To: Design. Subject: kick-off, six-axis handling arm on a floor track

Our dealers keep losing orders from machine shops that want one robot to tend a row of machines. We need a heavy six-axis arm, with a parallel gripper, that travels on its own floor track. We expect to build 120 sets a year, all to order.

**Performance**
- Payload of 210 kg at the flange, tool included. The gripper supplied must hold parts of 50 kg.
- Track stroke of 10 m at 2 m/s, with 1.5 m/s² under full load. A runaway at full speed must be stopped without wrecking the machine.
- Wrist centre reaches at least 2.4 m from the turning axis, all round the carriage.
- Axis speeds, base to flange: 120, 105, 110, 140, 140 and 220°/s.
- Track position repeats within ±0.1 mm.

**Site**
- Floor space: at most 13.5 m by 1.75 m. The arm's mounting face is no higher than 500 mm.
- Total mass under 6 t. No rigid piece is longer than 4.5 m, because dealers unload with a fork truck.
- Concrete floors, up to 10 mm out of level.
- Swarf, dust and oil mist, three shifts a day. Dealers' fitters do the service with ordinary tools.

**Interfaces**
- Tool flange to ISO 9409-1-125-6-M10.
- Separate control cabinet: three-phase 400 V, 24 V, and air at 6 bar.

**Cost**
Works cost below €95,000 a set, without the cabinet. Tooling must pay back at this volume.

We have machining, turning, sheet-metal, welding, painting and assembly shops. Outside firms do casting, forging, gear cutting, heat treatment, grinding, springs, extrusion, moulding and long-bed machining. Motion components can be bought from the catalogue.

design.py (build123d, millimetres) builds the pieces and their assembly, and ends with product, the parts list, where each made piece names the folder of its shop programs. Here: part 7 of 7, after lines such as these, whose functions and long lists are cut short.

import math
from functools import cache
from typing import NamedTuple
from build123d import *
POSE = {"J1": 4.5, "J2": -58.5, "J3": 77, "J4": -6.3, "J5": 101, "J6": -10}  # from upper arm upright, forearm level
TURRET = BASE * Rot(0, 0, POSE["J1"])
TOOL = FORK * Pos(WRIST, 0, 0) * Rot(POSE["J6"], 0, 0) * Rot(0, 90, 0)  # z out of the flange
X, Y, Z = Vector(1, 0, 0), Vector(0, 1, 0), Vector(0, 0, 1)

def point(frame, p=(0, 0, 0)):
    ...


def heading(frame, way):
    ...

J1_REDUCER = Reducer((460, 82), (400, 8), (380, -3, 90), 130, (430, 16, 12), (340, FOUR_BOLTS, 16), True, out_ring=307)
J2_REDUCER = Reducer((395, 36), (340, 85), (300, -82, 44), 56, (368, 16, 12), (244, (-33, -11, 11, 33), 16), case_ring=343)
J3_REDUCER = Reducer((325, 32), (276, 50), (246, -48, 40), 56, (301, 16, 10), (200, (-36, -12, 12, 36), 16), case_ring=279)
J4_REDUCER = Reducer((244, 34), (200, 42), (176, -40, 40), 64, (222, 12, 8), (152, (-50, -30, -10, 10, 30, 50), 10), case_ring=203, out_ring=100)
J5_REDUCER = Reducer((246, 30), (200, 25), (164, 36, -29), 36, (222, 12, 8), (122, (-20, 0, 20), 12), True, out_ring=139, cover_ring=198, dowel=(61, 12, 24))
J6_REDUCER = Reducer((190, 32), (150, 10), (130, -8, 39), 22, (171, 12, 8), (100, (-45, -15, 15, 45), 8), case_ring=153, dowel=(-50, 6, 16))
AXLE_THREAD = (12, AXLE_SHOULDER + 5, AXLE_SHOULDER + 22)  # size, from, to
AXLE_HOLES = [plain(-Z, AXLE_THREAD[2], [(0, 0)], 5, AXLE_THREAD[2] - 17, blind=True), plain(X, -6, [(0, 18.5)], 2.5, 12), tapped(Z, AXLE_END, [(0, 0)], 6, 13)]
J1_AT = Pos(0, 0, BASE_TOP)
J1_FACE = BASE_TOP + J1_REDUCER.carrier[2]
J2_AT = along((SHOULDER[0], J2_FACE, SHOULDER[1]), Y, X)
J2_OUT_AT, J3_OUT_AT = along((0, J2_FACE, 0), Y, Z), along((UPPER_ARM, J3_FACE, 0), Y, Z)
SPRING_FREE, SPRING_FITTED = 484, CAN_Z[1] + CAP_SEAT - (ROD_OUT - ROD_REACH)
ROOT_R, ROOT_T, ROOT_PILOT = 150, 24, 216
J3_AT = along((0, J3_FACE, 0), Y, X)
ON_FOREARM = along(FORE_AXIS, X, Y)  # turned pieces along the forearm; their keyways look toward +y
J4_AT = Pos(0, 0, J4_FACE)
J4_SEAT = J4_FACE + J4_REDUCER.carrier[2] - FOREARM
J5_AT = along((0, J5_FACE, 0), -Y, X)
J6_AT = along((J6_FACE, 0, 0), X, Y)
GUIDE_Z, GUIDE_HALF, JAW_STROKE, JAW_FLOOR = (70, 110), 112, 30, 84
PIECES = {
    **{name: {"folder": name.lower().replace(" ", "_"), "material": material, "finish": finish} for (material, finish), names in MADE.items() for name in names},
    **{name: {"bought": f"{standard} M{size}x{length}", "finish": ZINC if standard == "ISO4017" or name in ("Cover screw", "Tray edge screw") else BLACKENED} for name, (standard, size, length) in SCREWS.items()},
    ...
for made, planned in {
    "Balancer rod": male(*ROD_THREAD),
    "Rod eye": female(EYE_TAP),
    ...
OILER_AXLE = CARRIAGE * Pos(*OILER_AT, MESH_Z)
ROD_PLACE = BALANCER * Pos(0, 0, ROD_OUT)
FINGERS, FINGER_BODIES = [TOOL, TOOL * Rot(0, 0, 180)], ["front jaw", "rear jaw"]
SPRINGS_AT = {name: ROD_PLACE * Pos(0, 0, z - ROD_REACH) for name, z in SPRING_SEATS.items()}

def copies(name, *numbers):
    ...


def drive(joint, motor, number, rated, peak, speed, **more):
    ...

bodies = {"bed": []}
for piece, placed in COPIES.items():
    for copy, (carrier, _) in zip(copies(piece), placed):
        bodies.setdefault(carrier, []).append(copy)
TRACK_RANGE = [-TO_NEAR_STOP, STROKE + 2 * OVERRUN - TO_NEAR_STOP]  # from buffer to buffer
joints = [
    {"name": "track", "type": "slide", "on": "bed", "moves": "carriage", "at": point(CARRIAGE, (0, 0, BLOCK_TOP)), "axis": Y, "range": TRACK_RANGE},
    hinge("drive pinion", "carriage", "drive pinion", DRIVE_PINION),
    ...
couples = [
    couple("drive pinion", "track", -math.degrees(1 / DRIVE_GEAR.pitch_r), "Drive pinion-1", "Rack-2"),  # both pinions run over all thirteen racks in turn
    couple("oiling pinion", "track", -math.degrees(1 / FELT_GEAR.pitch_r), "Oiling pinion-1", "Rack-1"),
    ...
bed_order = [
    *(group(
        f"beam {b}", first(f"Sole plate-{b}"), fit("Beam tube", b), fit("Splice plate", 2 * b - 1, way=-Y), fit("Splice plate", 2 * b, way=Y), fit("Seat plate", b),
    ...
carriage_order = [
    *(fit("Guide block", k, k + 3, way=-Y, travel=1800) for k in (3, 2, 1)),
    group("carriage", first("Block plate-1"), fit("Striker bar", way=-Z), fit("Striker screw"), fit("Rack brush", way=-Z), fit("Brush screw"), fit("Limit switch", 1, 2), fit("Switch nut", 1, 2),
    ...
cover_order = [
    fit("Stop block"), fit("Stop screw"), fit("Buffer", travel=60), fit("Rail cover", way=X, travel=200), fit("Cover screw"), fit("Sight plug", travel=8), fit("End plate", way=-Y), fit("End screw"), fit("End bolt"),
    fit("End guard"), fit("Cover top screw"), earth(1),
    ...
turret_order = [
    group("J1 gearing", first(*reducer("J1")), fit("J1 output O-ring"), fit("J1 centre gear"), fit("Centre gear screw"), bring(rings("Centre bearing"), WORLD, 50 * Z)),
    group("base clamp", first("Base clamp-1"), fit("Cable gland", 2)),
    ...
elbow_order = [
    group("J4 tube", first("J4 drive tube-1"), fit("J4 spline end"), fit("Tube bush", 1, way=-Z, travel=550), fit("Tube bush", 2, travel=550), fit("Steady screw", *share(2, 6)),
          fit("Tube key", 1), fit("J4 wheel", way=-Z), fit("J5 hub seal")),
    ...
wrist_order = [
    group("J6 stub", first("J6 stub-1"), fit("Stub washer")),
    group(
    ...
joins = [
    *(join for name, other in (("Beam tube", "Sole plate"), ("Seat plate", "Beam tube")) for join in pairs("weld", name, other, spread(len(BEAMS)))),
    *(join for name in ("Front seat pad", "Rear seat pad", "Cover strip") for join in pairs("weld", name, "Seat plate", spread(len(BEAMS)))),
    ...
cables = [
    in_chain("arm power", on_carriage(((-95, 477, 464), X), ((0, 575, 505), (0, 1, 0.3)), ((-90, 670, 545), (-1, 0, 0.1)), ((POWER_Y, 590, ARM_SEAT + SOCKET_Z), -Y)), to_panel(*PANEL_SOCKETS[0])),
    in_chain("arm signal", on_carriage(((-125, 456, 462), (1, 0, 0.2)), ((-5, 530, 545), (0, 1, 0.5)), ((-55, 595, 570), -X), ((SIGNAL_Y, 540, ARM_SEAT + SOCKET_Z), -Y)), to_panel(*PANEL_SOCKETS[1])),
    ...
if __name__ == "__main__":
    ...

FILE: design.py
    REDUCER_PILOTS = {
        "Arm base": [(point(J1_AT, -4 * Z), J1_REDUCER.body[0])],
        "Turret": [((J1_FACE - 2) * Z, J1_REDUCER.carrier[0]), (point(J2_AT, -8 * Z), J2_REDUCER.body[0])],
        "Upper arm": [(point(at, (r.carrier[2] - 2) * Z), r.carrier[0]) for r, at in ((J2_REDUCER, J2_OUT_AT), (J3_REDUCER, J3_OUT_AT))],
        "Elbow housing": [(point(J3_AT, -8 * Z), J3_REDUCER.body[0]), (point(ON_FOREARM, -4 * Z), ROOT_PILOT)],
        "Forearm": [(point(J4_AT, -8 * Z), J4_REDUCER.body[0])],
        "Wrist body": [((J4_SEAT - 1) * X, J4_REDUCER.carrier[0])],
        "Wrist fork": [(point(at, -6 * Z), r.body[0]) for r, at in ((J5_REDUCER, J5_AT), (J6_REDUCER, J6_AT))],
    }
    PAYLOAD = 210  # kg at the flange, gripper included; the gripper's own friction grip holds 60 kg three times over

    product = {
        "name": "Six-axis industrial robot arm on a floor track",
        "yearly": 120,  # estimate: tracks are built to order
        "pieces": PIECES,
        "bodies": bodies,
        "joins": joins,
        "joints": joints,
        "couples": couples,
        "loops": [{"between": ["balancer rod", "upper arm"], "at": point(ROD_PLACE), "axis": heading(TURRET, Y)}],
        "stops": [
            *({"joint": "track", "at": end, "between": ["Striker bar-1", buffer]} for end, buffer in zip(TRACK_RANGE, copies("Buffer"))),
            *({"joint": jaw, "at": end, "between": [copy, "Gripper body-1"]} for jaw, copy in zip(FINGER_BODIES, copies("Gripper jaw")) for end in (0, JAW_STROKE)),
        ],
        "springs": [{"copy": f"{name}-1", "from": ["balancer rod", point(at)], "to": ["balancer can", point(at, SPRING_FITTED * Z)]} for name, at in SPRINGS_AT.items()],
        "slings": [["Cable chain-1", "bed", "carriage"]],  # a chain of rigid plastic links that rolls on in its tray and is never taut
        # Rails, each fused in the controller's cabinet: 3 x 400 V 32 A to its seven servo amplifiers; 24 V 10 A for the brakes; 24 V 2 A for switches, valve
        # and lubricator; 5 V 2 A for the encoders, backed by the 6 V battery box; air at 6 bar. The cabinet's two-channel stop circuit cuts amplifiers and brake rail.
        # Track motor and brake: amplifier 7 (23 A at stall, 60 A peak), track power cable. Its encoder: track signal cable.
        # J1 to J3 motors and brakes: amplifiers 1 to 3 (23 A, 60 A peak); J4 to J6: amplifiers 4 to 6 (10 A, 25 A peak); arm power cable to the base panel.
        # Encoders J1 to J6: arm signal cable. J1 and J2 have leads of their own; J3 to J6 and the gripper's two hoses run in the grey harness to the elbow, uncut from the base to each motor's plug.
        # Limit switches, lubricator and gripper valve: sensor box and its trunk cable. Station switch: its own lead through the conduit.
        # Earth: a core of each power cable to the motors, and wires to lugs on inlet box, bed, carriage, base and junction box.
        # The cabinet's cables and the air line plug into the supply connector at the chain's fixed end.
        "cables": cables,
        "drives": [
            drive("track", "Main", 1, 4470, 9400, 2000),
            drive("J1", "Main", 2, 4900, 12000, 120),
            drive("J2", "Main", 3, 6000, 15000, 105),
            drive("J3", "Main", 4, 4900, 12000, 110),
            drive("J4", "Wrist", 1, 1360, 3400, 140),
            drive("J5", "Wrist", 2, 1360, 3400, 140, **{"with": "J4"}),
            drive("J6", "Wrist", 3, 735, 1800, 220, **{"with": "J4"}),  # this motor turns with J5 too
            {"joint": FINGER_BODIES[0], "by": ["Gripper body-1", "Gripper jaw-1"], "rated": 4500, "peak": 4500, "speed": 60},  # the sum of both jaws
        ],
        "tools": [{"on": "Tool flange-1", "at": point(TOOL), "payload_kg": PAYLOAD}],
        "order": [step for steps in bed_order + carriage_order + cover_order + turret_order + elbow_order + wrist_order for step in steps],
        "show": [
            {"move": {"J2": 10, "J3": -40, "J5": -20}, "seconds": 0.7},
            {"move": {"track": -400, "J1": -80, "J2": 85, "J3": -65, "J4": 5, "J5": -50, "J6": 10}, "seconds": 1.4},
            {"move": {FINGER_BODIES[0]: JAW_STROKE - 4}, "seconds": 0.4},
            {"move": {"track": 300, "J1": -5, "J2": 45, "J3": -80, "J4": 60, "J5": -60, "J6": 90}, "seconds": 1.2},
            {"move": {"track": 1200, "J1": 85, "J2": 90, "J3": -70, "J4": 5, "J5": -50, "J6": 190}, "seconds": 1.3},
            {"move": {FINGER_BODIES[0]: 0}, "seconds": 0.4},
            {"move": {"track": 200, "J1": 10, "J2": 10, "J3": -40, "J4": 0, "J5": -20, "J6": 0}, "seconds": 1.4},
            {"move": dict.fromkeys(("track", *POSE), 0), "seconds": 0.7},
        ],
        "tolerances": {name: {"features": [{"at": at, "d": d, "size": "H8"} for at, d in bores]} for name, bores in REDUCER_PILOTS.items()},
        "spec": {
            "grams": 5200000,  # estimate: bed 11.4 m at 300 kg/m, carriage 400 kg, tray and chain 150 kg, arm 1200 kg, gripper 30 kg
            "volts": 400,
            "mates": [["Tool flange-1", "PCD 125"]],
            "loads": [{"on": "Tool flange-1", "newtons": round(9.81 * PAYLOAD), "way": -Z, "at": point(TOOL)}],
            "flows": [{"of": "oil", "bar": 1, "in": point(OILER_AXLE, (AXLE_THREAD[2] - 12) * Z), "out": point(OILER_AXLE, AXLE_HOLES[1].mouths[0] + X), "bore": 2}],
        },
    }
